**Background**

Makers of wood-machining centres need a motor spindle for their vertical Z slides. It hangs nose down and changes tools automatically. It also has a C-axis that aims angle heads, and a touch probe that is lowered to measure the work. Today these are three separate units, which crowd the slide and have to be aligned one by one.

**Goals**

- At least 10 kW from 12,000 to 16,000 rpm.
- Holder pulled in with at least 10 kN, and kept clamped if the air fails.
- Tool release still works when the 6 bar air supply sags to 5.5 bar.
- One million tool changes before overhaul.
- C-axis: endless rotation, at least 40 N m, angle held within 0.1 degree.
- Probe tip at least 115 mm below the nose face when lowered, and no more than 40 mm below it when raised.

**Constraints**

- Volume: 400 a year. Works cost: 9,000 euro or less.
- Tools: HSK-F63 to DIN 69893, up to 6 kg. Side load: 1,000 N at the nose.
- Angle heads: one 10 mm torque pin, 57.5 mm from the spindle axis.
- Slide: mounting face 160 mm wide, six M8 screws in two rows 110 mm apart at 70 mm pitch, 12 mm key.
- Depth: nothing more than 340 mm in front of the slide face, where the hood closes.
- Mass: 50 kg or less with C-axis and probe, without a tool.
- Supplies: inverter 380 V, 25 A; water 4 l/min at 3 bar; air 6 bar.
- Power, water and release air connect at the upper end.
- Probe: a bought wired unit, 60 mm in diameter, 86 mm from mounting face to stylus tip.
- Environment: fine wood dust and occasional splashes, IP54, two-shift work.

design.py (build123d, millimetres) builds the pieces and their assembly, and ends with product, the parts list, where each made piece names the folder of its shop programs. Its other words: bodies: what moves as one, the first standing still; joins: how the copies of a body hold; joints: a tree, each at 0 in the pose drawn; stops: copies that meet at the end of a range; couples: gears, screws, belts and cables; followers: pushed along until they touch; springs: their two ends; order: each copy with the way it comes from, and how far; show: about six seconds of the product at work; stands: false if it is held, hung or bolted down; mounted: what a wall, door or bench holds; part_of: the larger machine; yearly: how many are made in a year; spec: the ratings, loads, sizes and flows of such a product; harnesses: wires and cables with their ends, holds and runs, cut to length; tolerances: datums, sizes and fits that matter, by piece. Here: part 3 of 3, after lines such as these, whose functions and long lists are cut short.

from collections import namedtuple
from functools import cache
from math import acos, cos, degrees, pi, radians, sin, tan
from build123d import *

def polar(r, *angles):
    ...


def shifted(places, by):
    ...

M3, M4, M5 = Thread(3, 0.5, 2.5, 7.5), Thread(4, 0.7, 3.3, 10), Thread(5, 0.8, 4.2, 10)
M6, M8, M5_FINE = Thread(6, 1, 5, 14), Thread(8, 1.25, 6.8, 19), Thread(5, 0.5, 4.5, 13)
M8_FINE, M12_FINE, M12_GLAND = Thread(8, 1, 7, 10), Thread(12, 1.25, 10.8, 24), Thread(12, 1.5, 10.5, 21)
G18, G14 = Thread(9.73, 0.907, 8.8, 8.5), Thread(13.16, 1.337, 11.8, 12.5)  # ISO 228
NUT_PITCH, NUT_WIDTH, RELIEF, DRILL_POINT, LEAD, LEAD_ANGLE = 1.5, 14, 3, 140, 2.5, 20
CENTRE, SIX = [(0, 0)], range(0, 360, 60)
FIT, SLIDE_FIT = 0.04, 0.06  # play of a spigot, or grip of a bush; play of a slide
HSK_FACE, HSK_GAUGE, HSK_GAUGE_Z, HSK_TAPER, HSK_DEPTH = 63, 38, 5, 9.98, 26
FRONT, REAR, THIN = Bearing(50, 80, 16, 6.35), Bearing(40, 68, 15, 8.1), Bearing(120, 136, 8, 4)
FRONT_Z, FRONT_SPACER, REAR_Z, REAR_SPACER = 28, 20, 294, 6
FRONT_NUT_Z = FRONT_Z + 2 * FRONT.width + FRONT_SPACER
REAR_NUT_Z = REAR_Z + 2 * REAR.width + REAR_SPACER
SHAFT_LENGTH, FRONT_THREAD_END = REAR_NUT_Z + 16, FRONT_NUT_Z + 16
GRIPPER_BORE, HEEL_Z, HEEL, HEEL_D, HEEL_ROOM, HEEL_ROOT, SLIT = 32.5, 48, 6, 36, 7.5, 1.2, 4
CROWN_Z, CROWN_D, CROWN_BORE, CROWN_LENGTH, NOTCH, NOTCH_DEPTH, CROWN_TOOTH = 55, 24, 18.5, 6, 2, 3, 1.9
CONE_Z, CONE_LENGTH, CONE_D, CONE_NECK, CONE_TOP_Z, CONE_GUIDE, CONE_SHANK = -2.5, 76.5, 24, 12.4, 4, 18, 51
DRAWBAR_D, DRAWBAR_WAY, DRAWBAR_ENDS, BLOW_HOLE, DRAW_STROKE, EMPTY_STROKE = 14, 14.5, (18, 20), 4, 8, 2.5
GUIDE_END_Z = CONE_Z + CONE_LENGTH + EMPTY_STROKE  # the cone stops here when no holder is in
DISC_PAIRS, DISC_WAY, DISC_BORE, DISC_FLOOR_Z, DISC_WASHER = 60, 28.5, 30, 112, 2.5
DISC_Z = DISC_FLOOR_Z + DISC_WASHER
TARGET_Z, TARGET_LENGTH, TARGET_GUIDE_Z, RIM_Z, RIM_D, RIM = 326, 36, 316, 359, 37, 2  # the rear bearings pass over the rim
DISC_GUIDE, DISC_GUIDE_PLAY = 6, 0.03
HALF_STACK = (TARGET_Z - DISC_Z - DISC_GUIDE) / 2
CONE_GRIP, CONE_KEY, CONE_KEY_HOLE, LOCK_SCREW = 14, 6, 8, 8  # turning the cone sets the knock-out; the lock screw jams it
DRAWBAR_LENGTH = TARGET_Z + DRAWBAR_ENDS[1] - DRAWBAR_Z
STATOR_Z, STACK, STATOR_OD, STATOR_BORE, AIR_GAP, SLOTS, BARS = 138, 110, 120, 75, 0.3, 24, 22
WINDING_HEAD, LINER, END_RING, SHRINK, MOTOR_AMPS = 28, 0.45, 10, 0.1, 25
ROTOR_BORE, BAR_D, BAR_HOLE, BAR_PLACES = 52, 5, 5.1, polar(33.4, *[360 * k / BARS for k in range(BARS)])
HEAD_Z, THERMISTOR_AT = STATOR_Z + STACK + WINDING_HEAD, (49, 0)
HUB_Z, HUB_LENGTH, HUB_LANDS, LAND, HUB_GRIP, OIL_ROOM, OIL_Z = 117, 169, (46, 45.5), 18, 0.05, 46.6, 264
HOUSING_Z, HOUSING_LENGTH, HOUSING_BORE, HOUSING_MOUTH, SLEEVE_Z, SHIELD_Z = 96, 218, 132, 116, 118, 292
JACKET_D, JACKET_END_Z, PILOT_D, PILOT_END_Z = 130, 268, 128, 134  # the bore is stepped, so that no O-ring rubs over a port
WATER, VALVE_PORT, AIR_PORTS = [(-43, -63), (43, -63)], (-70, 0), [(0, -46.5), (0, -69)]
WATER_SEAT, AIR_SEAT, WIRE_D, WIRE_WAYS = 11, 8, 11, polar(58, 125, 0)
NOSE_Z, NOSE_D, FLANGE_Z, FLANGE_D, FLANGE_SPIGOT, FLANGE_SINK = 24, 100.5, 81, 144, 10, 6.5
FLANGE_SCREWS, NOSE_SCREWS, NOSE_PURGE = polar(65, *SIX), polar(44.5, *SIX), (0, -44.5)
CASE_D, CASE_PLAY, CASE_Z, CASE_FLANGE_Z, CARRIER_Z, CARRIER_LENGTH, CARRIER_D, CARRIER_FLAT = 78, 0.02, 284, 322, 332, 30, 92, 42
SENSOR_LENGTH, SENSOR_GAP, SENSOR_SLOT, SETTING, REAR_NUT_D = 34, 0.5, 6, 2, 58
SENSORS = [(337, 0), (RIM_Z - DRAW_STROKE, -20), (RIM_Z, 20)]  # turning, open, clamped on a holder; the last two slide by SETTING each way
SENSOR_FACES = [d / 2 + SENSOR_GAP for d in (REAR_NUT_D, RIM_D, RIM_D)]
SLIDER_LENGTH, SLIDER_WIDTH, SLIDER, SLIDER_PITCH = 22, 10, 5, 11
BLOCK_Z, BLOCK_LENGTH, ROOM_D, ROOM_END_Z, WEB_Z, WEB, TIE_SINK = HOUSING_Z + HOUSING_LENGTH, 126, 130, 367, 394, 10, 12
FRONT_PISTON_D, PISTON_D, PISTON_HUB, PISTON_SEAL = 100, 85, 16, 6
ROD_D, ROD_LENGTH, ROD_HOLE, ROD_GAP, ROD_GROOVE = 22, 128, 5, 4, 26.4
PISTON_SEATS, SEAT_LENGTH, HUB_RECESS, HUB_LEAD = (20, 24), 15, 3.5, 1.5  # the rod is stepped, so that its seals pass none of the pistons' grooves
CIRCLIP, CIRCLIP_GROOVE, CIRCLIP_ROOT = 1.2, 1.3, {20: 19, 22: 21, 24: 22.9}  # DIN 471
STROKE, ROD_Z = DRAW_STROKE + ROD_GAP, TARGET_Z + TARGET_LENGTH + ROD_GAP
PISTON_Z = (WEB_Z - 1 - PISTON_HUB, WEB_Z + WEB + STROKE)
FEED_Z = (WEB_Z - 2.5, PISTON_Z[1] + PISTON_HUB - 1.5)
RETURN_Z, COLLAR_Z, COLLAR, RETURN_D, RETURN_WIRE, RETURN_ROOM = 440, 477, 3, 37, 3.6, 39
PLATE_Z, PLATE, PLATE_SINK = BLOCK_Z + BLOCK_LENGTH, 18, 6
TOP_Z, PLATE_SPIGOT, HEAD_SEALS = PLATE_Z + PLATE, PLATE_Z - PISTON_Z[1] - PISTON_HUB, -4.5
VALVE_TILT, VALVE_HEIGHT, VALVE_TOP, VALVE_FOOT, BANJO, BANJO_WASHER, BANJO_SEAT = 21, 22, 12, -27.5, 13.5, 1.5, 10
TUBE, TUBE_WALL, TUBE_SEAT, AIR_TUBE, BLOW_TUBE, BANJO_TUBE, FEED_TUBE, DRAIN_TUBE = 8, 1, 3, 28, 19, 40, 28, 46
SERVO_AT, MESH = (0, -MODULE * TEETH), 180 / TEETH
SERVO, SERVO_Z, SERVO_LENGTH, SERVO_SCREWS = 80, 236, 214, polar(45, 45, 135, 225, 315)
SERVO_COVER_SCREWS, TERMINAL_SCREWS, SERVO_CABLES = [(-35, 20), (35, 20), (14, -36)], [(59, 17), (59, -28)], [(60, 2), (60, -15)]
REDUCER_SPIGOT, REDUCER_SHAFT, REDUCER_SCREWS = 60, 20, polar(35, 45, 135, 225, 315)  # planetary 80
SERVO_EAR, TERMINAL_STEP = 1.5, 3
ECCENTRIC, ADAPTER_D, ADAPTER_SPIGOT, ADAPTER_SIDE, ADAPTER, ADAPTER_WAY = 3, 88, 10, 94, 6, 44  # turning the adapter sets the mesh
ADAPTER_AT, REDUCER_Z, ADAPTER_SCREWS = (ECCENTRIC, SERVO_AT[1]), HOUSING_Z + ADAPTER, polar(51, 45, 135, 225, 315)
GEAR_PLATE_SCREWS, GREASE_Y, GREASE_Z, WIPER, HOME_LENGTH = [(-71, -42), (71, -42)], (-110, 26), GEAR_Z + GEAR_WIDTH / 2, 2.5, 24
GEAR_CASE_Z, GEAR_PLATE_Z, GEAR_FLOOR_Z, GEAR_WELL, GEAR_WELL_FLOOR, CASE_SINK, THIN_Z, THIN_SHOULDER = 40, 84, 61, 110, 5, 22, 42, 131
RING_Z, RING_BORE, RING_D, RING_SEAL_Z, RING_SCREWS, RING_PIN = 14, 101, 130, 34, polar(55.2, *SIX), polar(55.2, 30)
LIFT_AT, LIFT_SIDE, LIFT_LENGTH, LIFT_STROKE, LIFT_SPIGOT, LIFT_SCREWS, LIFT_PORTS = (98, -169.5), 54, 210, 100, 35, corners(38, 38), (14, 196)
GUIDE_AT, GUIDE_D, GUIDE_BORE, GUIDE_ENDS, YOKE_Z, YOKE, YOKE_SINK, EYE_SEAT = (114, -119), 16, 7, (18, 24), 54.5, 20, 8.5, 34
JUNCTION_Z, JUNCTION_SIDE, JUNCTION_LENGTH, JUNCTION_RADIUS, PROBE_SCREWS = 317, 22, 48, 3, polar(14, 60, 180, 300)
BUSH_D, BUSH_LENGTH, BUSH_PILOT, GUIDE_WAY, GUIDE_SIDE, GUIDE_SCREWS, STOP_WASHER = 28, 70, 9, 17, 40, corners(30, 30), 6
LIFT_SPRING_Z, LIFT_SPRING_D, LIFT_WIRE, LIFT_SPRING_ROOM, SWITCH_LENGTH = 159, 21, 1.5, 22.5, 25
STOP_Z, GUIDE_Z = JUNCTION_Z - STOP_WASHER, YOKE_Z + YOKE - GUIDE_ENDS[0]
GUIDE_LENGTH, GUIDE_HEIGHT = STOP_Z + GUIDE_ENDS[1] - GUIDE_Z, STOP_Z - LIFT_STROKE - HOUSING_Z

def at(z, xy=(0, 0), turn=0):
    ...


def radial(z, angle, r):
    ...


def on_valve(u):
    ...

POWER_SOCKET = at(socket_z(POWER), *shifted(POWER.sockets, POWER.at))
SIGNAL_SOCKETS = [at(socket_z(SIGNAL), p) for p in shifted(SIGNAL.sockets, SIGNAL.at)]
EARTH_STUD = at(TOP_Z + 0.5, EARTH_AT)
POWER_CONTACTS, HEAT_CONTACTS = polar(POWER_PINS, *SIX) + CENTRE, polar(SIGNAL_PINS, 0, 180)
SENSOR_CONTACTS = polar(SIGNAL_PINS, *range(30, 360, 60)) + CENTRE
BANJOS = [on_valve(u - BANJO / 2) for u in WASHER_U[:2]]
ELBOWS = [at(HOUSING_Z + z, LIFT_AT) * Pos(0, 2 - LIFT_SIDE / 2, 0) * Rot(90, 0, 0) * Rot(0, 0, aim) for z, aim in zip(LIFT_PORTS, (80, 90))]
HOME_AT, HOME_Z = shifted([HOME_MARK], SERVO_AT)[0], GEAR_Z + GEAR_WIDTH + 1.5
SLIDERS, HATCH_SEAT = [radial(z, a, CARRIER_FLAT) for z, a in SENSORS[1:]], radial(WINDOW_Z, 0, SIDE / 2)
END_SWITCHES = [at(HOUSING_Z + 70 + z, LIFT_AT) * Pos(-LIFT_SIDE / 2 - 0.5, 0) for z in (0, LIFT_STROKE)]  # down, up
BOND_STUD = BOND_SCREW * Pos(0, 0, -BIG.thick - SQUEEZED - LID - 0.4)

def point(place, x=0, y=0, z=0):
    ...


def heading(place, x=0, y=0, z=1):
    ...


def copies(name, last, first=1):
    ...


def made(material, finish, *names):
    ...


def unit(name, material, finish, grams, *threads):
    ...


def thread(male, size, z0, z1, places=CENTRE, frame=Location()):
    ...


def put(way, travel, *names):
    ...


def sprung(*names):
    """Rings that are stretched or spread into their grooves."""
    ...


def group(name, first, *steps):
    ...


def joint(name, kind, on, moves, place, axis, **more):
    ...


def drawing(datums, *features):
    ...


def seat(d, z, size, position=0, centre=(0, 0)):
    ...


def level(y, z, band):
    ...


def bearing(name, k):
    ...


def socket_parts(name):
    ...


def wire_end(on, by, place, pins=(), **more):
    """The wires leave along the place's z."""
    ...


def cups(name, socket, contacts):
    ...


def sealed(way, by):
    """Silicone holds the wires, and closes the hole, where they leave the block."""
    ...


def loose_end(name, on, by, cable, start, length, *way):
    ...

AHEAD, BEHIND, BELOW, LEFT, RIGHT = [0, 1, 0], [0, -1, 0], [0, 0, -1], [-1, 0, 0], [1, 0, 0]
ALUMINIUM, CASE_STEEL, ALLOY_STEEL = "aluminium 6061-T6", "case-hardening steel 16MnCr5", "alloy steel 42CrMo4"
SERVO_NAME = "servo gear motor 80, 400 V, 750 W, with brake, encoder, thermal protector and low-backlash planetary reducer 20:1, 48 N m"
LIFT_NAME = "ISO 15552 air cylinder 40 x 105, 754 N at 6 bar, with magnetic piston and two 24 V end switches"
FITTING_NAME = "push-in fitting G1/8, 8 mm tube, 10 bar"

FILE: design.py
pieces = {
    **made(ALUMINIUM, "aluminium", "Housing", "Cylinder block", "Rear plate", "Spring cap", "Sensor carrier", "Gear plate", "Gear case", "Yoke",
           "Sensor slider", "Hatch", "Reducer adapter"),
    **made(ALUMINIUM, "#8b8e92 anodised aluminium", "Power box", "Power lid", "Signal box", "Signal lid",
           "Cooling sleeve", "Front piston", "Piston", "Bearing cover", "Guide housing"),
    **made(ALUMINIUM, "light grey paint", "Junction housing"),
    **made(CASE_STEEL, "ground steel", "Shaft", "Cone", "Target nut", "Push rod"),
    **made(ALLOY_STEEL, "blackened steel", "Front housing", "Labyrinth cap", "Drive ring", "Spring collar"),
    **made(ALLOY_STEEL, "steel", "Gripper", "Gripper crown", "Ring gear", "Drive gear", "Rear shield", "Bearing case", "Rotor sleeve", "Balance ring"),
    **made("bearing steel 100Cr6", "ground steel", "Front inner spacer", "Front outer spacer", "Rear inner spacer", "Rear outer spacer", "Disc guide"),
    **made("hardened shaft steel", "ground steel", "Drawbar", "Guide tube"),
    **made("electrical steel M270-35A", "steel", "Stator stack", "Rotor stack"),
    **made("copper winding", "copper", "Winding"),
    **made("copper ETP", "copper", "Rotor bar"),
    **made("copper CuCr1Zr", "copper", "End ring"),
    **made("spring steel", "blackened steel", "Preload spring", "Return spring", "Lift spring"),
    **made("rubber NBR", "black rubber", "Power box gasket", "Signal box gasket", "Power socket gasket", "Signal socket gasket", "Hatch gasket"),
    # Screws, target nut and guide tube are set in thread lock, plugs and ports in sealant, lids on liquid gasket
    **{name: {"bought": standard, "finish": "black rubber" if "ORING" in standard else "zinc steel"} for name, standard in {
        "Flange screw": "ISO4762 M6x20", "Nose screw": "ISO4762 M4x20", "Carrier screw": "ISO4762 M4x40", "Block screw": "ISO4762 M8x130",
        "Plate screw": "ISO4762 M5x20", "Earth bolt": "ISO4762 M6x16", "Cap screw": "ISO4762 M3x10", "Box screw": "ISO4762 M4x12",
        "Earth stud": "ISO4762 M4x8", "Lid screw": "ISO4762 M3x8", "Signal socket screw": "ISO4762 M3x8", "Reducer screw": "ISO4762 M6x25",
        "Servo screw": "ISO4762 M6x20", "Case screw": "ISO4762 M8x50", "Tail screw": "ISO4762 M4x20", "Gear screw": "ISO4762 M4x25",
        "Cover screw": "ISO4762 M4x14", "Lift screw": "ISO4762 M6x16", "Probe screw": "ISO4762 M4x20", "Encoder cover screw": "ISO7045 M3x8",
        "Terminal cover screw": "ISO7045 M4x8", "Gear set screw": "ISO4026 M5x8", "Switch screw": "ISO4026 M3x8", "Air plug": "ISO4026 M5x5", "Dowel": "ISO2338 4x16",
        "Terminal cover bolt": "ISO4762 M4x8", "Slider screw": "ISO4762 M3x12", "Hatch screw": "ISO4762 M4x12", "Guide screw": "ISO4762 M5x20",
        "Gear plate screw": "ISO4762 M6x16", "Adapter screw": "ISO4762 M6x20", "Oil plug": "ISO4026 M5x5", "Grease plug": "ISO4026 M6x6",
        "Sensor nut": "ISO4035 M5x0.5", "Home sensor nut": "ISO4035 M8x1", "Rod nut": "ISO4035 M12x1.25", "Bond nut": "ISO4032 M3",
        "Earth washer": "ISO7089 M6", "Adapter washer": "ISO7089 M6", "Water O-ring": "ORING 8x1.5", "Air O-ring": "ORING 5x1.5",
        "Bore O-ring": "ORING 80x3", "Front hub O-ring": "ORING 17.5x1.5", "Hub O-ring": "ORING 21.5x1.5",
        "Rod O-ring": "ORING 21.5x2.5", "Nozzle O-ring": "ORING 8x2.5"}.items()},
    "Power socket screw": {"bought": "ISO4762 M3x8", "finish": "blackened steel"},
    "Bond screw": {"bought": "ISO4762 M3x16", "finish": "blackened steel"},
    "Pilot O-ring": {"bought": "ORING 123x3", "material": "rubber FKM", "finish": "black rubber"},
    "Sleeve O-ring": {"bought": "ORING 125x3", "material": "rubber FKM", "finish": "black rubber"},
    **{name: unit(kind, "rubber NBR", "black rubber", grams) for name, kind, grams in (
        ("Front piston seal", "twin-lip pneumatic piston seal 100 x 88 x 3.6", 6), ("Piston seal", "twin-lip pneumatic piston seal 85 x 73 x 3.6", 5),
        ("Outer dust seal", "twin-lip rotary wiper 130 x 135 x 3.6", 3), ("Inner dust seal", "twin-lip rotary wiper 101 x 96 x 3.6, lips outside", 2.5))},
    **{f"{name} bearing {ring} ring": unit(kind, "bearing steel 100Cr6", "ground steel", grams) for ring in ("outer", "inner") for name, kind, grams in (
        ("Front", "sealed high-speed hybrid angular contact bearing 7010, 50 x 80 x 16, 18 deg, P4, light preload, 27000 rpm", 120),
        ("Rear", "sealed hybrid angular contact bearing 7008, 40 x 68 x 15, 15 deg, P4, 28000 rpm", 90),
        ("Thin", "thin section bearing 120 x 136 x 8, angular, matched pair", 68))},
    **{f"{name} socket {part}": unit(kind, material, finish, share * grams) for name, kind, grams in (
        ("Power", "circular flange receptacle shell 24, 7 pins, 500 V, 46 A", 70),
        ("Thermistor", "circular flange receptacle M16, 2 pins, 125 V, 5 A", 10),
        ("Sensor", "circular flange receptacle M16, 7 pins, 125 V, 5 A", 10))
       for part, material, finish, share in (("shell", "aluminium", "nickel", 0.6), ("insert", "PBT-GF30 V0", "black plastic", 0.2),
                                             ("pins", "brass", "nickel", 0.03))},
    "Front lock nut": unit("precision lock nut M50 x 1.5, radial locking screws", ALLOY_STEEL, "blackened steel", 195,
                           thread(False, (FRONT.bore, NUT_PITCH), 0, NUT_WIDTH)),
    "Rear lock nut": unit("precision lock nut M40 x 1.5, radial locking screws", ALLOY_STEEL, "blackened steel", 140,
                          thread(False, (REAR.bore, NUT_PITCH), 0, NUT_WIDTH)),
    "Disc spring stack": unit("disc spring stack, 120 x DIN 2093 A28 in pairs, 2800 N fitted, 188 N/mm", "spring steel", "blackened steel", 650),
    "Disc washer": unit("hardened washer 15 x 28 x 2.5", "spring steel", "blackened steel", 8.6),
    "Garter ring": {**unit("garter spring, coil 1.5, bore 20 free and 26.8 fitted", "spring steel", "steel", 0.5), "flexible": True},
    "Cone lock screw": unit("hollow lock screw M12 x 1.25 x 8, hexagon 4 through", ALLOY_STEEL, "blackened steel", 5, thread(True, M12_FINE, 0, -LOCK_SCREW)),
    "Earth lock washer": unit("serrated lock washer DIN 6798 A 4.3", "spring steel", "zinc steel", 0.15),
    "Box bond washer": unit("serrated lock washer DIN 6798 A 4.3, 0.85 over its teeth", "spring steel", "zinc steel", 0.2),
    "Bond washer": unit("serrated lock washer DIN 6798 A 3.2", "spring steel", "zinc steel", 0.06),
    "Stop washer": unit("thick washer DIN 7349 13 x 30 x 6", "steel", "zinc steel", 27),
    "Grease nipple": unit("straight cone-head grease nipple M6", "steel", "zinc steel", 3.1, thread(True, M6, 0, -5.5)),
    **{name: {**unit(f"shaft circlip DIN 471 {d} x {CIRCLIP}, groove {CIRCLIP_ROOT[d]} x {CIRCLIP_GROOVE}", "spring steel", "blackened steel", grams),
              "flexible": True} for name, d, grams in (("Front circlip", PISTON_SEATS[0], 1.3), ("Circlip", ROD_D, 1.5), ("Rear circlip", PISTON_SEATS[1], 1.8))},
    "Water plug": unit("taper screw plug DIN906 M8x1, stainless, with sealant", "stainless steel 304", "steel", 2.5, thread(True, M8_FINE, 0, -8)),
    "Tool": unit("HSK-F63 collet holder with cutter", "steel", "ground steel", 1200),
    "Sensor": unit("inductive sensor M5, flush, 1 mm, PNP 24 V, 5 kHz, with M5 plug", "stainless steel 304", "steel", 4, thread(True, M5_FINE, 0, SENSOR_LENGTH)),
    "Home sensor": unit("inductive sensor M8, short, 2 mm, two-wire 24 V", "brass", "nickel", 6, thread(True, M8_FINE, 0, HOME_LENGTH)),
    "Thermistor": unit("PTC thermistor 130 C, DIN 44081", "epoxy", "blue plastic", 0.1),
    "Air fitting": unit(FITTING_NAME, "brass", "nickel", 16, thread(True, G18, 0, -6)),
    "Air fitting collar": unit(FITTING_NAME, "acetal (POM)", "#f4511e plastic", 0.5),
    "Feed fitting": unit("union-nut tube fitting G1/4, 8 mm, nickel plated", "brass", "nickel", 22, thread(True, G14, 0, -8)),
    "Drain fitting": unit("union-nut tube fitting G1/4, 8 mm, anodised", "aluminium", "#10559a paint", 8, thread(True, G14, 0, -8)),
    **{name: unit(f"polyurethane tube 8 x 6, {length} long", "TPU", finish, 1) for name, length, finish in (
        ("Air tube", AIR_TUBE, "black plastic"), ("Blow tube", BLOW_TUBE, "black plastic"), ("Feed tube", FEED_TUBE, "#0878dc plastic"),
        ("Drain tube", DRAIN_TUBE, "#0878dc plastic"), ("Release tube", BANJO_TUBE, "#0878dc plastic"))},
    "Quick-exhaust valve": unit("quick-exhaust valve G1/8 with nipple, 10 bar", "brass", "nickel", 90, thread(False, G18, VALVE_FOOT, VALVE_FOOT + 9),
                                thread(False, G18, VALVE_TOP, VALVE_TOP - 7), thread(True, G18, VALVE_HEIGHT, VALVE_HEIGHT + 6, frame=Rot(-90, 0, 0))),
    "Silencer": unit("sintered bronze silencer G1/8", "sintered bronze", "bronze", 8, thread(True, G18, 0, -5)),
    "Breather": unit("sintered bronze breather G1/8", "sintered bronze", "bronze", 8, thread(True, G18, 0, -5)),
    "Banjo": unit("push-in banjo ring G1/8, 8 mm tube", "brass", "nickel", 20),
    "Banjo washer": unit("sealing washer G1/8", "PA6", "#c81e28 plastic", 0.2),
    "Banjo bolt": unit("double banjo bolt G1/8", "brass", "nickel", 18, thread(True, G18, 29, 38)),
    "Servo motor": unit(SERVO_NAME, "aluminium", "black paint", 3800, thread(False, M3, SERVO_LENGTH + SERVO_EAR, SERVO_LENGTH - 10, SERVO_COVER_SCREWS),
                        thread(False, M4, SERVO_LENGTH, SERVO_LENGTH - 10, TERMINAL_SCREWS)),
    "Reducer": unit(SERVO_NAME, "steel", "black paint", 2200, thread(False, M6, 0, 13, REDUCER_SCREWS),
                    thread(False, M6, SERVO_Z - REDUCER_Z, SERVO_Z - REDUCER_Z - 15, SERVO_SCREWS)),
    "Reducer shaft": unit(SERVO_NAME, ALLOY_STEEL, "steel", 200),
    "Lift cylinder": unit(LIFT_NAME, "aluminium", "grey paint", 800, thread(False, M6, 0, 16, LIFT_SCREWS),
                          thread(False, G14, LIFT_SIDE / 2 - 2, LIFT_SIDE / 2 - 13, [(0, z) for z in LIFT_PORTS], Rot(90, 0, 0))),
    "Lift rod": unit(LIFT_NAME, "steel", "chrome", 300, thread(True, M12_FINE, -30, -54)),
    "Elbow": unit("push-in elbow G1/4, 8 mm tube, with throttle", "PBT", "black plastic", 20, thread(True, G14, 0, -8)),
    "Reducing elbow": unit("push-in pressure-reducing elbow G1/4, 8 mm tube, set to 2 bar", "PBT", "black plastic", 30, thread(True, G14, 0, -8)),
    "End switch": unit(LIFT_NAME, "PBT", "black plastic", 1, thread(False, M3, -2.5, 6, [(SWITCH_LENGTH / 2, 0)], Rot(0, 90, 0))),
    "Guide bush": unit("linear ball bush 16 x 28 x 70, long, free of play, 1230 N", "bearing steel 100Cr6", "ground steel", 145),
    "Touch probe": unit("wired touch probe 60 mm, 24 V", "aluminium", "dark grey paint", 350, thread(False, M4, 0, -10, PROBE_SCREWS)),
    "Cable gland": unit("cable gland M12 x 1.5, nylon, IP68", "PA6", "light grey plastic", 4, thread(True, M12_GLAND, 0, -8)),
}

for name, planned in {
    "Shaft": thread(True, (FRONT.bore, NUT_PITCH), FRONT_NUT_Z, FRONT_THREAD_END) + thread(True, (REAR.bore, NUT_PITCH), REAR_NUT_Z, SHAFT_LENGTH),
    "Cone": thread(False, M12_FINE, CONE_LENGTH, CONE_LENGTH - M12_FINE.depth),
    "Drawbar": thread(True, M12_FINE, 0, DRAWBAR_ENDS[0]) + thread(True, M12_FINE, DRAWBAR_LENGTH, DRAWBAR_LENGTH - DRAWBAR_ENDS[1]),
    "Target nut": thread(False, M12_FINE, 0, M12_FINE.depth),
    "Gear plate": thread(False, M8_FINE, 0, HOUSING_Z - GEAR_PLATE_Z, [HOME_AT]),
    "Sensor carrier": thread(False, M5_FINE, CARRIER_FLAT, CARRIER_FLAT - 11, frame=Pos(0, 0, SENSORS[0][0] - CARRIER_Z) * Rot(0, 90, 0)),
    "Sensor slider": thread(False, M5_FINE, 0, SLIDER),
    "Yoke": thread(False, M12_GLAND, 0, YOKE),
    "Guide tube": thread(True, M12_GLAND, 0, GUIDE_ENDS[0]) + thread(True, M12_GLAND, GUIDE_LENGTH, GUIDE_LENGTH - GUIDE_ENDS[1]),
    "Junction housing": thread(False, M12_GLAND, 0, M12_GLAND.depth) + thread(False, M12_GLAND, JUNCTION_LENGTH, JUNCTION_LENGTH - M12_GLAND.depth),
}.items():
    pieces[name]["threads"] = planned

order = [
    {"put": ["Housing-1"]},
    put(BELOW, 15, *copies("Water plug", 2), "Air plug-1"),
    group("stator", "Stator stack-1", {"put": ["Winding-1"], "in_place": "wound"}, put(BEHIND, 10, "Thermistor-1"),
          put(AHEAD, 200, "Cooling sleeve-1"), sprung("Pilot O-ring-1", "Sleeve O-ring-1")),
    put(BEHIND, 220, "@stator"),
    put(AHEAD, 30, "Front housing-1"), put(AHEAD, 100, *copies("Flange screw", 6)), sprung("Inner dust seal-1"),
    group("cage", "Rotor stack-1", put(BEHIND, 130, *copies("Rotor bar", BARS)), put(AHEAD, 20, "End ring-1"), put(BEHIND, 20, "End ring-2")),
    group("rotor", "Rotor sleeve-1", put(AHEAD, 160, "@cage"), put(AHEAD, 20, "Balance ring-1"), put(RIGHT, 10, "Oil plug-1"), put(LEFT, 10, "Oil plug-2")),
    group("discs", "Disc spring stack-1", put(RIGHT, 40, "Disc guide-1")),
    group("drawbar", "Drawbar-1", put(BEHIND, 40, "Target nut-1"), put(AHEAD, 280, "@discs"), put(AHEAD, 70, "Disc washer-1")),
    group("cone", "Cone-1", put(BEHIND, 30, "Cone lock screw-1")),
    # Cone, grippers and discs are set in MoS2 paste. After 50 strokes the whole shaft is balanced to G2.5 by screws in the two rings of trim holes
    group("shaft", "Shaft-1", put(BEHIND, 330, *bearing("Front", 1)), put(BEHIND, 320, "Front inner spacer-1", "Front outer spacer-1"),
          put(BEHIND, 300, *bearing("Front", 2)), put(BEHIND, 280, "Front lock nut-1"), put(BEHIND, 240, "@rotor"),
          put(AHEAD, 70, "Gripper crown-1"),
          *[{"put": [f"Gripper-{k}"], "path": [heading(at(0, turn=a), -3, 0, 0), [0, 60, 0]]} for k, a in enumerate(SIX, 1)],
          sprung("Garter ring-1"), put(BEHIND, 300, "@drawbar"), put(AHEAD, 90, "@cone")),  # screwing the cone on loads the disc springs
    put(AHEAD, 350, "@shaft"), put(AHEAD, 40, "Labyrinth cap-1"), put(AHEAD, 40, *copies("Nose screw", 6)),
    put(BEHIND, 90, "Rear shield-1"), put(BEHIND, 50, "Dowel-1", *copies("Preload spring", 6)), put(BEHIND, 90, "Bearing case-1"),
    put(BEHIND, 80, *bearing("Rear", 1)), put(BEHIND, 60, "Rear inner spacer-1", "Rear outer spacer-1"),
    put(BEHIND, 60, *bearing("Rear", 2)), put(BEHIND, 40, "Rear lock nut-1"),
    put(BEHIND, 40, "Sensor carrier-1"), put(BEHIND, 50, *copies("Carrier screw", 3)),
    group("rear piston", "Push rod-1", put(BEHIND, 20, "Air fitting-3", "Air fitting collar-3"),  # while soft jaws can hold the rod
          sprung("Front hub O-ring-1", "Hub O-ring-1", "Rear circlip-1"), put(BEHIND, 110, "Piston-1"),
          sprung("Rear circlip-2", "Piston seal-1", "Nozzle O-ring-1")),
    group("front piston", "Front piston-1", sprung("Front piston seal-1")),
    group("cylinder", "Cylinder block-1", put(LEFT, 15, "Air plug-2", "Air plug-3", "Breather-1"), sprung("Rod O-ring-1"), put(BEHIND, 90, "@rear piston"),
          sprung("Front circlip-2"), put(AHEAD, 90, "@front piston"), sprung("Front circlip-1")),
    put(BEHIND, 10, *copies("Water O-ring", 2), "Air O-ring-1"), put(BEHIND, 70, "@cylinder"), put(BEHIND, 150, *copies("Block screw", 4)),
    *[put(heading(p), 50, f"{part}-{k}") for k, p in enumerate(SLIDERS, 1) for part in ("Sensor slider", "Slider screw")],
    *[put(heading(radial(z, a, 0)), 70, f"{part}-{k}") for k, (z, a) in enumerate(SENSORS, 1) for part in ("Sensor", "Sensor nut")],
    put(BEHIND, 10, *copies("Water O-ring", 4, 3), *copies("Air O-ring", 4, 2)),
    group("plate", "Rear plate-1", sprung("Bore O-ring-1", "Rod O-ring-2")),
    put(BEHIND, 90, "@plate"), put(BEHIND, 40, *copies("Plate screw", 8)),  # a foil sleeve takes its O-ring over the collar's groove
    put(BEHIND, 70, "Return spring-1"), put(BEHIND, 50, "Spring collar-1"), sprung("Circlip-1"),
    put(BEHIND, 60, "Spring cap-1"), put(BEHIND, 40, *copies("Cap screw", 3)),
    put(BEHIND, 20, *copies("Air fitting", 2), *copies("Air fitting collar", 2), "Feed fitting-1", "Drain fitting-1", "Earth washer-1"),
    put(BEHIND, 20, "Earth bolt-1", "Quick-exhaust valve-1"), put(heading(on_valve(0)), 10, "Silencer-1"),
    group("banjos", "Banjo bolt-1", *[put(heading(on_valve(0)), 45, part)
                                      for part in ("Banjo washer-3", "Banjo-2", "Banjo washer-2", "Banjo-1", "Banjo washer-1")]),
    {"put": ["@banjos"], "path": [heading(on_valve(0), z=-7), [0, -40, 0]]},
    put(BEHIND, 40, "Power box gasket-1", "Signal box gasket-1"), put(BEHIND, 40, *copies("Box bond washer", 4)),
    put(BEHIND, 40, "Power box-1", "Signal box-1"),
    put(BEHIND, 40, *copies("Box screw", 8), "Earth lock washer-1"), put(BEHIND, 40, "Earth stud-1"),
    group("power lid", "Power lid-1", put(BEHIND, 10, "Power socket gasket-1"), put(BEHIND, 20, *socket_parts("Power")),
          put(BEHIND, 30, *copies("Power socket screw", 3), "Bond screw-1"), put(AHEAD, 15, "Bond washer-1"), put(AHEAD, 15, "Bond nut-1")),
    group("signal lid", "Signal lid-1", put(BEHIND, 10, *copies("Signal socket gasket", 2)),
          put(BEHIND, 20, *socket_parts("Thermistor"), *socket_parts("Sensor")), put(BEHIND, 30, *copies("Signal socket screw", 8))),
    put(BEHIND, 20, "@power lid"), put(BEHIND, 20, "@signal lid"), put(BEHIND, 20, *copies("Lid screw", 8)),
    group("reducer", "Reducer adapter-1", put(BEHIND, 50, "Reducer-1", "Reducer shaft-1", "Servo motor-1"), put(AHEAD, 30, *copies("Reducer screw", 4)),
          put(BEHIND, 240, *copies("Servo screw", 4)), put(BEHIND, 20, *copies("Encoder cover screw", 3), "Terminal cover screw-1", "Terminal cover bolt-1")),
    group("servo drive", "Gear plate-1", put(BEHIND, 30, "Home sensor-1"), put(BEHIND, 20, "Home sensor nut-1"),
          put(BEHIND, 50, "@reducer"),
          *[{"put": [f"Adapter {part}-{k}"], "path": [[0, -25, 0], heading(at(0), *p, 0)]} for k, p in enumerate(ADAPTER_SCREWS, 1) for part in ("washer", "screw")],
          put(AHEAD, 40, "Drive gear-1"), put(heading(radial(0, MESH, 0)), 70, "Gear set screw-1"),
          {"put": ["Lift cylinder-1", "Lift rod-1", *copies("End switch", 2)], "path": [[0, -58, 0], [80, 0, 0]]},
          put(LEFT, 10, *copies("Switch screw", 2)), put(AHEAD, 30, *copies("Lift screw", 4)), put(BELOW, 20, "Elbow-1", "Reducing elbow-1"),
          put(BEHIND, 20, "Guide bush-1"), put(BEHIND, 70, "Guide housing-1"), put(AHEAD, 30, *copies("Guide screw", 4))),
    put(AHEAD, 470, "@servo drive"), put(AHEAD, 100, *copies("Gear plate screw", 2)),
    group("cover", "Bearing cover-1", sprung("Outer dust seal-1")),
    group("C-axis", "Drive ring-1", put(BEHIND, 30, *bearing("Thin", 1)), put(BEHIND, 30, *bearing("Thin", 2)),
          put(BEHIND, 20, "Dowel-2"), put(BEHIND, 40, "Gear case-1"), put(BEHIND, 40, "Ring gear-1"), put(BEHIND, 30, *copies("Gear screw", 6)),
          put(AHEAD, 40, "@cover"), put(AHEAD, 40, *copies("Cover screw", 6)), put(LEFT, 15, "Grease nipple-1", "Grease plug-1")),
    put(AHEAD, 100, "@C-axis"), put(AHEAD, 80, *copies("Case screw", 4)), put(BEHIND, 30, *copies("Tail screw", 2)),
    group("probe", "Yoke-1", put(BEHIND, 20, "Guide tube-1"), put(AHEAD, 10, "Touch probe-1"), put(BEHIND, 30, *copies("Probe screw", 3))),
    put(AHEAD, 290, "@probe"), put(AHEAD, 20, "Rod nut-1"), put(AHEAD, 20, "Rod nut-2"),
    put(BEHIND, 190, "Lift spring-1"), put(BEHIND, 40, "Stop washer-1"), put(BEHIND, 40, "Junction housing-1"), put(BEHIND, 20, "Cable gland-1"),
    put(BEHIND, 30, *copies("Air tube", 2), "Blow tube-1", "Feed tube-1", "Drain tube-1"),
    put(heading(on_valve(0), -1, 0, 0), 20, *copies("Release tube", 2)),
    put(RIGHT, 10, "Hatch gasket-1"), put(RIGHT, 10, "Hatch-1"), put(RIGHT, 20, *copies("Hatch screw", 4)),  # once the sensors are set under air
    {**put(AHEAD, 40, "Tool-1"),  # with the clamp released: the grippers tilt in and the garter spring shrinks with them
     "aside": {**{f"{part}-1": [0, 7.45, 0] for part in ("Cone", "Cone lock screw", "Drawbar", "Target nut")},
               **{f"Gripper-{k}": heading(at(0, turn=a), -2.55, 0, 0) for k, a in enumerate(SIX, 1)}}},
]

(POWER_WAY, SIGNAL_WAY), PAIR = WIRE_WAYS, polar(0.6, 0, 180)
SERVO_LEADS = [at(SERVO_Z + SERVO_LENGTH + TERMINAL_STEP - 1, p) * Rot(*lean, 0) for p, lean in zip(shifted(SERVO_CABLES, SERVO_AT), ((-6, 10), (-18, 23)))]
HOSE_MOUTHS, HOSE = [p * Pos(24, 0, 16) * Rot(0, 90, 0) for p in ELBOWS], {"kind": "black PU hose", "d": TUBE}
SENSOR_CABLE = {"kind": "black 2x0.14 sensor cable", "d": 3, "amps": 0.1}

harnesses = [
    {"name": "Motor", "after": "Block screw-1",
     "ends": {"winding": wire_end("Winding-1", "lead", at(HEAD_Z, *polar(50, 125)), polar(3.4, 35, 215) + CENTRE),
              "socket": cups("Power", POWER_SOCKET, POWER_CONTACTS), "earth": wire_end("Earth stud-1", "ring M4", EARTH_STUD, out=[0.6, -0.55, 0.58], row=BEHIND),
              "lid": wire_end("Bond nut-1", "ring M3", BOND_STUD, out=[0.95, 0.3, 0.1], row=AHEAD)},
     "holds": {"mouth": sealed(POWER_WAY, (0, 1.2))},
     "runs": [{"via": ["winding", 165, point(at(SHIELD_Z + 6, POWER_WAY)), "mouth"], "cover": "sleeve"},
              ["mouth", 82, point(at(PLATE_Z + 14, (-45, 56))), point(at(TOP_Z + 2, (-28, 64))), "socket"],
              ["socket", 58, point(at(TOP_Z + 9, (-44, 69))), "earth"],
              ["lid", 45, point(at(TOP_Z + 6, (-24, 48))), "socket"]],
     "wires": [*[[phase, f"winding.{k}", f"socket.{2 * k - 1}", f"4 mm2 PTFE 600 V {colour}", MOTOR_AMPS]
                 for k, phase, colour in ((1, "U", "brown"), (2, "V", "black"), (3, "W", "grey"))],
               ["PE", "socket.4", "earth.1", "4 mm2 PTFE green-yellow"], ["PE", "socket.4", "lid.1", "2.5 mm2 PTFE green-yellow"]]},
    {"name": "Thermistor", "after": "Block screw-1",
     "ends": {"bead": wire_end("Thermistor-1", "lead", at(HEAD_Z + 2, THERMISTOR_AT), PAIR),
              "socket": cups("Thermistor", SIGNAL_SOCKETS[0], HEAT_CONTACTS)},
     "holds": {"seal": sealed(SIGNAL_WAY, (0, 4.3))},
     "runs": [{"via": ["bead", 165, point(at(SHIELD_Z + 6, SIGNAL_WAY)), "seal", 92, point(at(TOP_Z + 8, (48, 8))),
                       point(at(TOP_Z + 10, (48, 30))), "socket"], "cover": "twisted"}],
     "wires": [[f"PTC{k}", f"bead.{k}", f"socket.{k}", "AWG26 PTFE white", 0.01] for k in (1, 2)]},
    {"name": "Sensors", "after": "Sensor nut-3",
     "ends": {**{f"s{k}": wire_end(f"Sensor-{k}", "M5 4", radial(z, a, r + SENSOR_LENGTH), exit=way, keyed="by a numbered sleeve")
                 for k, ((z, a), r, way) in enumerate(zip(SENSORS, SENSOR_FACES, (BEHIND, AHEAD, AHEAD)), 1)},
              "socket": cups("Sensor", SIGNAL_SOCKETS[1], SENSOR_CONTACTS)},
     "holds": {"fork": {"at": point(at(ROOM_END_Z + 3, SIGNAL_WAY), 0, -2), "along": BEHIND}, "seal": sealed(SIGNAL_WAY, (0, -3.6))},
     "runs": [*[[f"s{k}", length, "fork"] for k, length in enumerate((42, 46, 40), 1)],
              ["fork", 68, "seal", 90, point(at(TOP_Z + 8, (63, 3))), point(at(TOP_Z + 11, (66, -16))), "socket"]],
     "wires": [[net, f"s{k}.{pole}", f"socket.{pin}", f"AWG26 PTFE {colour}", 0.1] for k in (1, 2, 3)
               for net, pole, pin, colour in (("+24V", 1, 4 + k // 2, "brown"), ("0V", 3, 6 + k // 2, "blue"), (f"S{k}", 4, k, "black"))]},
    loose_end("Servo power", "Servo motor-1", "lead", {"kind": "orange 6x1.5 screened servo cable", "d": 11, "amps": 2},
              SERVO_LEADS[0], 17.6, (469, (63.5, -132))),
    loose_end("Servo encoder", "Servo motor-1", "lead", {"kind": "orange 8x0.25 screened cable", "d": 9.5, "amps": 0.2},
              SERVO_LEADS[1], 20.2, (469, (68, -143.5))),
    loose_end("Home sensor", "Home sensor-1", "lead", SENSOR_CABLE, at(HOME_Z + HOME_LENGTH, HOME_AT), 130, (160, (-50, -120)), (220, (-46, -95))),
    loose_end("Down switch", "End switch-1", "lead", SENSOR_CABLE, END_SWITCHES[0], 95, (195, (66, -160)), (235, (60, -115))),
    loose_end("Up switch", "End switch-2", "lead", SENSOR_CABLE, END_SWITCHES[1], 95, (295, (66, -160)), (335, (60, -115))),
    loose_end("Probe down", "Reducing elbow-1", "fitting", HOSE, HOSE_MOUTHS[1], 144, (350, (103, -201)), (400, (118, -174)), (438, (129, -146))),
    loose_end("Probe up", "Elbow-1", "fitting", HOSE, HOSE_MOUTHS[0], 290, (290, (115, -213)), (350, (118, -210)), (418, (139, -197))),
    {"name": "Probe", "after": "Guide tube-1",
     "ends": {"probe": wire_end("Touch probe-1", "screw", at(YOKE_Z, GUIDE_AT)),
              "router": {"by": "open", "at": point(at(435, (152.5, -150.5))), "out": [-0.75, 0.5, 0.45], "body": "probe"}},
     "holds": {"gland": {"by": "Cable gland-1", "at": point(at(JUNCTION_Z + JUNCTION_LENGTH + 12, GUIDE_AT)),
                         "along": BEHIND, "after": "Cable gland-1"}},
     "runs": [["probe", 324, "gland", 81, point(at(411, (127, -133))), "router"]],
     "cables": [{"kind": "black 3x0.25 robot cable", "d": 4.3, "from": "probe", "to": "router", "amps": 0.1}]},
]

# Dry fits and earth faces are masked and stay bare; the water jacket and the cylinder bores are anodised to size
tolerances = {
    "Housing": drawing([[0, 70, 0], [0, HOUSING_MOUTH / 2, 10]], seat(HOUSING_MOUTH, 10, "H6"), seat(PILOT_D, 32, "H7", 0.03),
                       seat(JACKET_D, 100, "H6", 0.03), seat(HOUSING_BORE, 205, "H6", 0.03)),
    "Cooling sleeve": drawing([], seat(STATOR_OD, 80, "H6"), seat(JACKET_D + SHRINK, 160, "h6"), seat(PILOT_D - SLIDE_FIT, 15, "h7")),
    "Stator stack": drawing([], seat(STATOR_OD + SHRINK, 50, "h6")),
    "Rear shield": drawing([[0, 62, 0], [0, (HOUSING_BORE + SHRINK) / 2, 10]], seat(HOUSING_BORE + SHRINK, 10, "h6"),
                           seat(CASE_D, 10, [0, 0.008], 0.01), seat(ROOM_D - FIT, 25, "h7")),
    "Bearing case": drawing([[0, 32, REAR_Z - CASE_Z], [0, REAR.od / 2, 20]], seat(REAR.od, 20, "H5"), seat(CASE_D - CASE_PLAY, 20, [-0.008, 0], 0.006)),
    "Shaft": drawing([[0, 27, FRONT_Z], [0, FRONT.bore / 2, FRONT_Z + 8]], seat(FRONT.bore, FRONT_Z + 8, "js5"), seat(REAR.bore, REAR_Z + 8, "js5", 0.015),
                     # HSK-F63, to a taper gauge that seats on the face; a last pass in its own bearings trues it to 0.003 run-out
                     seat(0, HSK_DEPTH / 2, [-0.004, 0.003], 0.015), level(25, 0, 0.01),
                     seat(HUB_LANDS[0] + HUB_GRIP, HUB_Z + 8, "h5"), seat(HUB_LANDS[1] + HUB_GRIP, HUB_Z + HUB_LENGTH - 8, "h5"),
                     seat(CROWN_D, CROWN_Z + 4, "H7"), seat(CONE_GUIDE, GUIDE_END_Z - 8, "H7"), seat(DISC_BORE, TARGET_Z + 8, "H7"),
                     seat(DISC_WAY, DISC_Z + HALF_STACK, "H7")),
    "Disc guide": drawing([], seat(DRAWBAR_D + DISC_GUIDE_PLAY, DISC_GUIDE / 2, "H7"), seat(DISC_WAY - DISC_GUIDE_PLAY, DISC_GUIDE / 2, "h6")),
    "Rotor sleeve": drawing([], seat(HUB_LANDS[0], 8, "H5"), seat(HUB_LANDS[1], HUB_LENGTH - 8, "H5"), seat(ROTOR_BORE + HUB_GRIP, 60, "h5")),
    "Rotor stack": drawing([], seat(ROTOR_BORE, 50, "JS6"), seat(STATOR_BORE - 2 * AIR_GAP, 50, "h7")),
    "Balance ring": drawing([], seat(ROTOR_BORE, 5, "H6")),
    "Gripper crown": drawing([], seat(CROWN_D + FIT, 3, "h6")),
    "Cone": drawing([], seat(CONE_GUIDE - SLIDE_FIT, 65, "h6")),
    "Target nut": drawing([], seat(DISC_BORE - SLIDE_FIT, 10, "h6")),
    "Front housing": drawing([[0, 65, HOUSING_Z - NOSE_Z], [0, FRONT.od / 2, 20]], seat(FRONT.od, 20, "H5"), seat(HOUSING_MOUTH - FIT, 77, "h5", 0.01),
                             seat(FLANGE_D - FIT, 65, "h7"), level(39, FRONT_NUT_Z - NOSE_Z, 0.02)),
    "Drive ring": drawing([], seat(THIN.bore, 36, "js6"), seat(RING_D, 20, "h8"), seat(RING_BORE, 20, "H8")),
    "Gear case": drawing([], seat(THIN.od, 10, "H7")),
    "Gear plate": drawing([], seat(FLANGE_D, 6, "H7"), seat(ADAPTER_D, 6, "H7", centre=ADAPTER_AT), seat(BUSH_D, 8, "H7", centre=GUIDE_AT)),
    "Reducer adapter": drawing([], seat(ADAPTER_D - FIT, -5, "h7"), seat(REDUCER_SPIGOT, 4, "H7", centre=(-ECCENTRIC, 0))),
    "Guide housing": drawing([], seat(BUSH_D, 30, "H7")),
    "Push rod": drawing([], seat(ROD_D - SLIDE_FIT, 38, "h6"), *[seat(d - SLIDE_FIT, z + 6 - ROD_Z, "h6") for d, z in zip(PISTON_SEATS, PISTON_Z)]),
    "Cylinder block": drawing([], seat(ROOM_D, 3, "H7"), seat(FRONT_PISTON_D, 65, "H8"), seat(PISTON_D, 110, "H8"), seat(ROD_D, 82, "H7")),
    "Rear plate": drawing([], seat(ROD_D, 0, "H7"), seat(PISTON_D - SLIDE_FIT, -1, "h7")),
    **{name: drawing([], seat(hub, 8, "H7"), seat(d - 0.2, 4.5, "h8"))
       for name, d, hub in zip(("Front piston", "Piston"), (FRONT_PISTON_D, PISTON_D), PISTON_SEATS)},
}

product = {
    "name": "CNC router motor spindle with C-axis",
    "yearly": 400,
    "part_of": "CNC router", "stands": False, "mounted": ["Housing-1"],
    "pieces": pieces,
    "bodies": {
        "frame": ["Housing-1"],  # bearing case and sensor carrier float a few tenths on the preload springs
        "shaft": ["Shaft-1", "Rotor stack-1", "Front inner spacer-1", "Rear inner spacer-1", "Front lock nut-1", "Rear lock nut-1", "Disc washer-1",
                  "Rotor sleeve-1", "Balance ring-1", *copies("Rotor bar", BARS), *copies("End ring", 2), *copies("Oil plug", 2),
                  "Disc guide-1",  # it slides by half the drawbar's stroke
                  "Disc spring stack-1", "Garter ring-1", "Gripper crown-1", *copies("Front bearing inner ring", 2), *copies("Rear bearing inner ring", 2)],
        "drawbar": ["Drawbar-1", "Cone-1", "Cone lock screw-1", "Target nut-1"],
        **{f"gripper {k}": [f"Gripper-{k}"] for k in range(1, 7)},
        "tool": ["Tool-1"],
        "pistons": ["Push rod-1", "Spring collar-1", "Air fitting-3", "Air fitting collar-3", "Blow tube-1", "Front piston-1", "Piston-1",
                    "Front piston seal-1", "Piston seal-1", "Nozzle O-ring-1", "Front hub O-ring-1", "Hub O-ring-1",
                    *copies("Front circlip", 2), *copies("Rear circlip", 2), "Circlip-1"],
        "drive gear": ["Drive gear-1", "Reducer shaft-1", "Gear set screw-1"],
        "ring": ["Drive ring-1", "Ring gear-1", "Dowel-2", *copies("Gear screw", 6), *copies("Thin bearing inner ring", 2)],
        "probe": ["Yoke-1", "Lift rod-1", "Guide tube-1", "Touch probe-1", "Junction housing-1", "Cable gland-1", "Stop washer-1",
                  *copies("Rod nut", 2), *copies("Probe screw", 3)],
    },
    "joins": [
        # Shrink fits, made with the outer piece hot; the rotor sleeve alone is floated on cold, by oil
        ["Cooling sleeve-1", "Housing-1", "press"], ["Stator stack-1", "Cooling sleeve-1", "press"], ["Rear shield-1", "Housing-1", "press"],
        ["Rotor sleeve-1", "Shaft-1", "press"], ["Rotor stack-1", "Rotor sleeve-1", "press"], ["Balance ring-1", "Rotor sleeve-1", "press"],
        *[[bar, ring, "braze"] for bar in copies("Rotor bar", BARS) for ring in copies("End ring", 2)],  # by induction, so that the stack stays true
        ["Winding-1", "Stator stack-1", "glue"], ["Thermistor-1", "Winding-1", "glue"],  # laced, and set in impregnating resin
        ["Dowel-1", "Rear shield-1", "press"], ["Dowel-2", "Drive ring-1", "press"], ["Gripper crown-1", "Shaft-1", "press"],
        # A collet or union nut grips each tube all round, and lets it go again
        ["Feed fitting-1", "Feed tube-1", "press"], ["Drain fitting-1", "Drain tube-1", "press"], ["Air fitting-3", "Blow tube-1", "press"],
        *[[f"{fitting}-{k}", f"{tube}-{k}", "press"] for fitting, tube in (("Air fitting", "Air tube"), ("Banjo", "Release tube")) for k in (1, 2)],
    ],
    "joints": [
        joint("spindle", "hinge", "frame", "shaft", at(FRONT_Z), AHEAD),
        joint("release", "slide", "frame", "pistons", at(WEB_Z), AHEAD, range=[0, STROKE]),
        joint("draw", "slide", "shaft", "drawbar", at(TARGET_Z), AHEAD, range=[0, DRAW_STROKE]),  # with no holder in, EMPTY_STROKE further back
        # The grippers rock on their heels in the shaft's groove, with no pin
        *[joint(f"grip {k}", "hinge", "shaft", f"gripper {k}", radial(HEEL_Z, a, HEEL_D / 2), heading(at(0, turn=a), 0, 1, 0), range=[0, 4.8])
          for k, a in enumerate(SIX, 1)],
        joint("eject", "slide", "shaft", "tool", at(0), AHEAD, range=[0, 40], comes_out=True),
        joint("servo", "hinge", "frame", "drive gear", at(HOUSING_Z, SERVO_AT), AHEAD),
        joint("C-axis", "hinge", "frame", "ring", at(THIN_Z + THIN.width), AHEAD),
        joint("probe", "slide", "frame", "probe", at(HOUSING_Z, LIFT_AT), AHEAD, range=[0, LIFT_STROKE]),
    ],
    "stops": [{"joint": "release", "at": 0, "between": ["Piston-1", "Rear plate-1"]},
              {"joint": "release", "at": STROKE, "between": ["Piston-1", "Cylinder block-1"]},
              {"joint": "probe", "at": LIFT_STROKE, "between": ["Stop washer-1", "Guide housing-1"]}],
    "couples": [{"follows": "C-axis", "drive": "servo", "ratio": -1, "between": ["Ring gear-1", "Drive gear-1"]}],
    "followers": [{"joint": "draw", "between": ["Target nut-1", "Push rod-1"], "toward": -1},
                  *[{"joint": f"grip {k}", "between": [f"Gripper-{k}", "Cone-1"], "toward": 1} for k in range(1, 7)],
                  {"joint": "eject", "between": ["Tool-1", "Cone-1"], "toward": -1}],  # no spring: the changer pushes it home
    "springs": [{"copy": "Disc spring stack-1", "from": ["shaft", point(at(DISC_Z))], "to": ["drawbar", point(at(TARGET_Z))]},
                {"copy": "Return spring-1", "from": ["frame", point(at(RETURN_Z))], "to": ["pistons", point(at(COLLAR_Z))]},
                {"copy": "Lift spring-1", "from": ["frame", point(at(LIFT_SPRING_Z, GUIDE_AT))], "to": ["probe", point(at(STOP_Z, GUIDE_AT))]}],
    "order": order,
    "harnesses": harnesses,
    "tolerances": tolerances,
    "spec": {
        "volts": 380, "watts": 12000, "rpm": 18000, "ip": 54, "grams": 56000,  # 38 kg of it without C-axis, probe and tool
        "mates": [["Shaft-1", "HSK-F63 spindle"], ["Rear plate-1", "G1/4 port"], ["Push rod-1", "G1/8 port"], ["Air fitting-3", "push-in 8"],
                  ["Reducer adapter-1", "planetary 80 mount", point(at(REDUCER_Z, SERVO_AT)), BEHIND],
                  ["Gear plate-1", "ISO mounting 40", point(at(HOUSING_Z, LIFT_AT)), BEHIND], ["Drive gear-1", "keyed hub 20"]],
        "work": [{"drive": "release", "by": "fluid", "out": "draw", "travel": DRAW_STROKE, "newtons": 6300, "rated": 7660},  # discs and knock-out
                 {"drive": "servo", "by": "motor", "out": "C-axis", "travel": 360, "newtons": 40000, "rated": 48000}],  # N mm
        "loads": [{"joint": "spindle", "newton_metres": 9.5}, {"joint": "servo", "newton_metres": 48}, {"in": "Cylinder block-1", "bar": 6},
                  {"on": "Shaft-1", "newtons": 1000, "way": [1, 0, 0], "at": point(at(0))}],
        "flows": [{"of": "water", "bar": 3, "in": point(at(TOP_Z, WATER[0])), "out": point(at(TOP_Z, WATER[1])), "bore": 5},
                  {"of": "air", "bar": 6, "in": point(at(ROD_Z + ROD_LENGTH)), "out": point(at(CONE_Z + 2)), "open": {"release": STROKE}, "bore": 3.5},
                  {"of": "air", "bar": 6, "in": point(BANJOS[0], -BANJO_SEAT), "out": point(at(FEED_Z[0], (-35, 0))), "bore": 3.5},
                  {"of": "air", "bar": 6, "in": point(at(TOP_Z, AIR_PORTS[0])), "out": point(at(PISTON_Z[1] - 5, (0, -35))), "bore": 3},
                  {"of": "air", "bar": 0.35, "in": point(at(TOP_Z, AIR_PORTS[1])), "out": point(at(NOSE_Z + 2, NOSE_PURGE)), "bore": 3}]},
    "show": [{"move": {"release": STROKE}, "seconds": 0.8}, {"move": {"release": 0}, "seconds": 0.7},
             {"move": {"probe": LIFT_STROKE}, "seconds": 0.8}, {"move": {"probe": 0}, "seconds": 0.7},
             {"move": {"spindle": 1800, "servo": 360}, "seconds": 3.5, "steady": True}],
}
